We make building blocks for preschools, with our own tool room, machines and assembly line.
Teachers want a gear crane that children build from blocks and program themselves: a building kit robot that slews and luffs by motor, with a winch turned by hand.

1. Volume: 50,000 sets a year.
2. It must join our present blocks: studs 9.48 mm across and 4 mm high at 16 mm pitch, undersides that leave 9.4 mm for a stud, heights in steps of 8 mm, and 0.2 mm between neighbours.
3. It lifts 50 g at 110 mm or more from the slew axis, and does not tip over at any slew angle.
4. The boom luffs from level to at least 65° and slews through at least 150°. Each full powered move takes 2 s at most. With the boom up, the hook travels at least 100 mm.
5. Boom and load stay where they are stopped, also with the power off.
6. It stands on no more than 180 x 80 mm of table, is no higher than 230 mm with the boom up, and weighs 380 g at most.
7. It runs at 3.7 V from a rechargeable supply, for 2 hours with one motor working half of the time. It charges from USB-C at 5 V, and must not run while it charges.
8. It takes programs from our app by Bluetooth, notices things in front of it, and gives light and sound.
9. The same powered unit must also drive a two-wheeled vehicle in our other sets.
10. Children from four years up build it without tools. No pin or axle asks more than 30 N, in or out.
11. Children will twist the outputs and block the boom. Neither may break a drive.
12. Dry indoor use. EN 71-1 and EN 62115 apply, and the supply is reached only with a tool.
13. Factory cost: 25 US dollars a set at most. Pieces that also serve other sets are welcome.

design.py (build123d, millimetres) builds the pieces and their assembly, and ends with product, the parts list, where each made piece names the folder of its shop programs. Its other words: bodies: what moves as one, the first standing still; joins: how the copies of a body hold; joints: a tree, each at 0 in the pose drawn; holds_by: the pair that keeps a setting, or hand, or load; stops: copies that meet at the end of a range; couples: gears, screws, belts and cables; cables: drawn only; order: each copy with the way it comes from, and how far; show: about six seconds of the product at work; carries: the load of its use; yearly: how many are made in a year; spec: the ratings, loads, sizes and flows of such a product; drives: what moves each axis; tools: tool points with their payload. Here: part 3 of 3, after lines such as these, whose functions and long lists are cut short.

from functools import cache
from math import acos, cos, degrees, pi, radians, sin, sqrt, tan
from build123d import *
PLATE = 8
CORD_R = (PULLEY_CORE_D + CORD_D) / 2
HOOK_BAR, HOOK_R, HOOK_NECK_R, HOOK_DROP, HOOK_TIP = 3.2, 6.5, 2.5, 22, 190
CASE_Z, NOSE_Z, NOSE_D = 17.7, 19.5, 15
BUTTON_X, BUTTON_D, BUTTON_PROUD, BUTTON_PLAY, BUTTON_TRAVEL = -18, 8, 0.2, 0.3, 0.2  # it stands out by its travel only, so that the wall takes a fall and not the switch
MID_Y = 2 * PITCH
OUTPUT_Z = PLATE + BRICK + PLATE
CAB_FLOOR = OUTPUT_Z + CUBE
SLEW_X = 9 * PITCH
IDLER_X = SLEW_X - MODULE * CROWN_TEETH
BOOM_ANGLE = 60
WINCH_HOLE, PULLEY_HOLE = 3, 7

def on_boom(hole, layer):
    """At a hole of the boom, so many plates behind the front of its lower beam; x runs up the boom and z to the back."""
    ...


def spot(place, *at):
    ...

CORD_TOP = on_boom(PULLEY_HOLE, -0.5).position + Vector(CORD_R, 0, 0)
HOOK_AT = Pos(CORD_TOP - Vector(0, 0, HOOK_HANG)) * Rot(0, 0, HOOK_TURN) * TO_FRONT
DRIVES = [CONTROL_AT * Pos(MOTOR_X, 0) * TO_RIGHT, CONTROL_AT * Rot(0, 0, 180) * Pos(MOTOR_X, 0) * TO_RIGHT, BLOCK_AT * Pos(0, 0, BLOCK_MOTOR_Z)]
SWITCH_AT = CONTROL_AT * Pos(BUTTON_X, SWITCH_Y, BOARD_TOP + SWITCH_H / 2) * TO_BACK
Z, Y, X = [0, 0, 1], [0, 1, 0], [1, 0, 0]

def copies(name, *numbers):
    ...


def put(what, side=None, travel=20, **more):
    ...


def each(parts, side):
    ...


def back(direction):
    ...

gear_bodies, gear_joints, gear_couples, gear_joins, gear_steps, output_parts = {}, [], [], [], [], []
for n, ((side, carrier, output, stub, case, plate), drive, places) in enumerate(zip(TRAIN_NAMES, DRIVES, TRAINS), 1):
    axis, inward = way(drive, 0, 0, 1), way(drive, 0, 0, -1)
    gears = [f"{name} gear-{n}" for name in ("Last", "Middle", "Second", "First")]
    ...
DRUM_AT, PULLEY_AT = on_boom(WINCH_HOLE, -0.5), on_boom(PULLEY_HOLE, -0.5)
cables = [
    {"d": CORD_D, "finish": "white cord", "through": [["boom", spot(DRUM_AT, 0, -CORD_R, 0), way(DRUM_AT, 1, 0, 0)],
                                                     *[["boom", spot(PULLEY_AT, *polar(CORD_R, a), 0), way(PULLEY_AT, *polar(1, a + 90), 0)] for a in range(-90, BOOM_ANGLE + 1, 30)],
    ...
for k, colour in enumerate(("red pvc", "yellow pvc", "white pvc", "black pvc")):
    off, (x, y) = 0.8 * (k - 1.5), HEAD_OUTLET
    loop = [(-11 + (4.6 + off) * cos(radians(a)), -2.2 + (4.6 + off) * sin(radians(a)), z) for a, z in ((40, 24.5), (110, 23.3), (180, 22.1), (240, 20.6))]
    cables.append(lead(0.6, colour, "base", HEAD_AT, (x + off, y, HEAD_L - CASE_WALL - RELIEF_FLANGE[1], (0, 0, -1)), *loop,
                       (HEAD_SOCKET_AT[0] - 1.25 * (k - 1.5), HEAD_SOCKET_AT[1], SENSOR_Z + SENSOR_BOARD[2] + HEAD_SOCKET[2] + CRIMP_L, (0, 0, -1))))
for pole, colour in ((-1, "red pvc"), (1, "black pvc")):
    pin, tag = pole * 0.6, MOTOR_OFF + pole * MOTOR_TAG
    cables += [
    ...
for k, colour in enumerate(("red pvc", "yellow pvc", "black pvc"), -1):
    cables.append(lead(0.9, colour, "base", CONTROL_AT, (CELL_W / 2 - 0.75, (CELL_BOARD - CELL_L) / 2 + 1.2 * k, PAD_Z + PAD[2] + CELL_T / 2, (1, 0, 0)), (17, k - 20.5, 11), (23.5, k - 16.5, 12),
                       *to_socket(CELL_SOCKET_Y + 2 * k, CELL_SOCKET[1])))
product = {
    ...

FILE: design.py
    "joints": [
        # The drives turn without end, and moves are timed. The slew is limited by the cab's roof and by its cable, the luff by the hook, which meets the floor and the drum; a move that runs against something stalls and is cut off.
        {"name": "slew", "type": "hinge", "on": "base", "moves": "turret", "at": [SLEW_X, MID_Y, OUTPUT_Z], "axis": Z, "range": [-160, 20]},
        {"name": "luff", "type": "hinge", "on": "turret", "moves": "boom", "at": spot(DRIVES[2], 0, 0, CASE_Z), "axis": Y, "range": [BOOM_ANGLE - 75, BOOM_ANGLE]},
        # The axle's slit tip presses in the upper beam with about 15 N and brakes with about 14 N mm; the load asks 5
        {"name": "winch", "type": "hinge", "on": "boom", "moves": "winch", "at": spot(on_boom(WINCH_HOLE, 1), 0, 0, 0), "axis": Y, "range": [-90, 615], "holds_by": ["Winch axle-1", "Beam-2"]},
        {"name": "pulley", "type": "hinge", "on": "boom", "moves": "pulley", "at": spot(PULLEY_AT, 0, 0, 0), "axis": Y, "holds_by": "load"},
        {"name": "hoist", "type": "cord", "on": "boom", "moves": "hook", "at": list(CORD_TOP), "axis": back(Z), "range": [-15, 105]},
        {"name": "idler", "type": "hinge", "on": "base", "moves": "idler", "at": [IDLER_X, MID_Y, CAB_FLOOR + PLATE / 2], "axis": Z},
        {"name": "slew input", "type": "hinge", "on": "base", "moves": "slew input", "at": spot(DRIVES[0], 0, 0, CASE_Z), "axis": X},
        {"name": "left output", "type": "hinge", "on": "base", "moves": "left output", "at": spot(DRIVES[1], 0, 0, CASE_Z), "axis": back(X)},
        {"name": "button", "type": "slide", "on": "base", "moves": "button", "at": spot(SWITCH_AT, 0, 0, 0), "axis": back(Y), "range": [-BUTTON_PLAY, BUTTON_TRAVEL], "holds_by": ["Switch plunger-1", "Switch-1"]},
        *gear_joints,
    ],
    "stops": [{"joint": "button", "at": BUTTON_TRAVEL, "between": ["Switch plunger-1", "Switch-1"]}, {"joint": "button", "at": -BUTTON_PLAY, "between": ["Button-1", "Control cover-1"]}],
    "couples": [
        {"follows": "idler", "drive": "slew", "ratio": -1, "between": ["Crown gear-2", "Crown gear-3"]},
        {"follows": "slew input", "drive": "idler", "ratio": 1, "between": ["Crown gear-1", "Crown gear-2"]},
        {"follows": "hoist", "drive": "winch", "ratio": radians(CORD_R), "drum": "Drum-1"},  # luffing also changes the cord's wrap on the pulley
        *gear_couples,
    ],
    # 0.34 N mm at the motor (0.23 A, 14500 rpm), times 561, at an efficiency of 0.52 for five meshes and the hub's bearing; the current limit gives 0.16 N m, the clutch slips at 0.2; the open gears of the slew take a fifth.
    # The level boom with its load asks 0.08 N m. Of that, 0.074 N mm reach the rotor, whose brushes and bearings hold 0.095: the boom stays where it is stopped, with the power on or off.
    "drives": [
        {"joint": "slew", "by": ["Motor-1", "Motor shaft-1"], "rated": 0.078, "peak": 0.12, "speed": 150, "brake": False},
        {"joint": "luff", "by": ["Motor-3", "Motor shaft-3"], "rated": 0.098, "peak": 0.15, "speed": 150, "brake": False},
        {"joint": "left output", "by": ["Motor-2", "Motor shaft-2"], "rated": 0.098, "peak": 0.15, "speed": 150, "brake": False},
    ],
    "tools": [{"on": "Hook-1", "at": spot(HOOK_AT, 0, -HOOK_DROP - HOOK_R + HOOK_BAR / 2, 0), "payload_kg": 0.05}],
    "carries": [{"on": ["Hook-1"], "newtons": 0.5}],
    "cables": cables,
    "order": [
        *gear_steps,
        {"group": "board", "steps": [put("Main board-1"), put(["Switch-1", "Switch plunger-1"], Z), put(["Motor port-1", "Sensor port-1", "Cell socket-1", *copies("Lead socket", 1, 2, 3)], Z)]},
        {"group": "cover", "steps": [put("Control cover-1"), put("Light guide-1", path=[[0, 2, 0], [0, 0, -30]]), put("Button-1", path=[[0, -3, 0], [0, 0, -30]])]},
        {"group": "upright gear", "steps": [put("Short axle-1"), put("Crown gear-1", back(X), 30), put("Bush-1", back(X))]},
        # The leads hang over the chassis's side while the board is laid in, and are then plugged in from its notch
        {"group": "control block", "steps": [put("Chassis-1"), put(["@right drive"], Z, 30), put(["@left drive"], Z, 30), put("Speaker-1", Z), put("Cell pad-1", Z), put("Cell-1", Z), put("@board", Z),
                                             put(["Cell plug-1", *copies("Lead plug", 1, 2, 3)], X), put("@cover", Z, 30), put(copies("Long screw", 1, 2, 3, 4), back(Z), 40), put("@upright gear", X)]},
        # The lid stays on its nose while the block is stacked on it
        {"group": "motor block", "steps": [put("@luff drive"), put("Motor shell-1", back(Y), 40), put("Strain relief-1", back(Y)), put("Motor base-1", back(Y), 30), put(copies("Long screw", 7, 8), Y, 30)]},
        {"group": "sensor", "steps": [put("Sensor board-1"), put(copies("Transducer", 1, 2), back(Y)), put("Head socket-1", Y), put("Head plug-1", Y)]},
        # The finished lead goes through the shell from inside, jack plug first
        {"group": "head back", "steps": [put("Head shell-1"), put("Head relief-1", back(Y), 40)]},
        {"group": "head", "steps": [put("Head face-1"), put(copies("Eye bezel", 1, 2), Y), put("@sensor", Y), put("@head back", Y, 30), put(copies("Long screw", 5, 6), Y, 35)]},
        {"group": "idler stack", "steps": [put("Cube-2"), put("Bearing plate-2", back(X)), *each(copies("Short brick", 3, 4), back(X)), put("Crown gear-2", back(Z)), put("Collar-1", back(Z)), put("Snap pin-1", back(Z), 30)]},
        {"group": "pedestal", "steps": [put("Cube-1"), put("Bearing plate-1", Z), put("Turret axle-1", back(Z), 60), put("Crown gear-3", Z, 30)]},
        {"group": "jib", "steps": [put("Beam-1"), put(["Beam-2", "Cross beam-1"], Y), put(copies("Snap pin", 2, 3), back(Y), 30), put("Drum-1", back(Y)), put("Cord winding-1", in_place="wound"), put("Winch wheel-1", back(Y)),
                                   put("Winch axle-1", back(Y), 40), put("Snap pin-4", Y, 30), put("Collar-2", back(Y)), put("Pulley-1", back(Y)), put("Short axle-2", Y, 30)]},
        put("Base plate-1"), put(copies("Wide plate", 1, 2), Z), *each(["Long brick-1", "Long brick-2", "Wide plate-3", "Narrow plate-1"], Z),
        put("@control block", Z), *each(["Long brick-3", "Short brick-1", "Side stud brick-1", "Long brick-4", "Short brick-2", "Side stud brick-2"], Z),
        put("@idler stack", X, 40), put("@pedestal", Z, 90), put("Windscreen-1", Z, 40), *each(["Wide plate-4", "Wide plate-5", "Roof-1", "Bearing plate-3"], Z), put("@head", Z),
        put("@motor block", Z, 40), put("@jib", Y, 40), put("Hook-1", back(Z)), put("Knot-1", in_place="tied"), put(["Motor plug-1", "Sensor plug-1"], Y),
    ],
    "show": [{"move": {"luff": 30, "winch": 300}, "seconds": 1.5}, {"light": True, "move": {"luff": 0, "winch": 0}, "seconds": 1.3}, {"move": {"slew": -110}, "seconds": 1.5},
             {"move": {"luff": 25, "winch": 300}, "seconds": 1.2}, {"move": {"slew": 0, "luff": 0, "winch": 0}, "seconds": 1.5}],
    "spec": {"grams": 380, "volts": 3.7, "run_hours": 2},
}
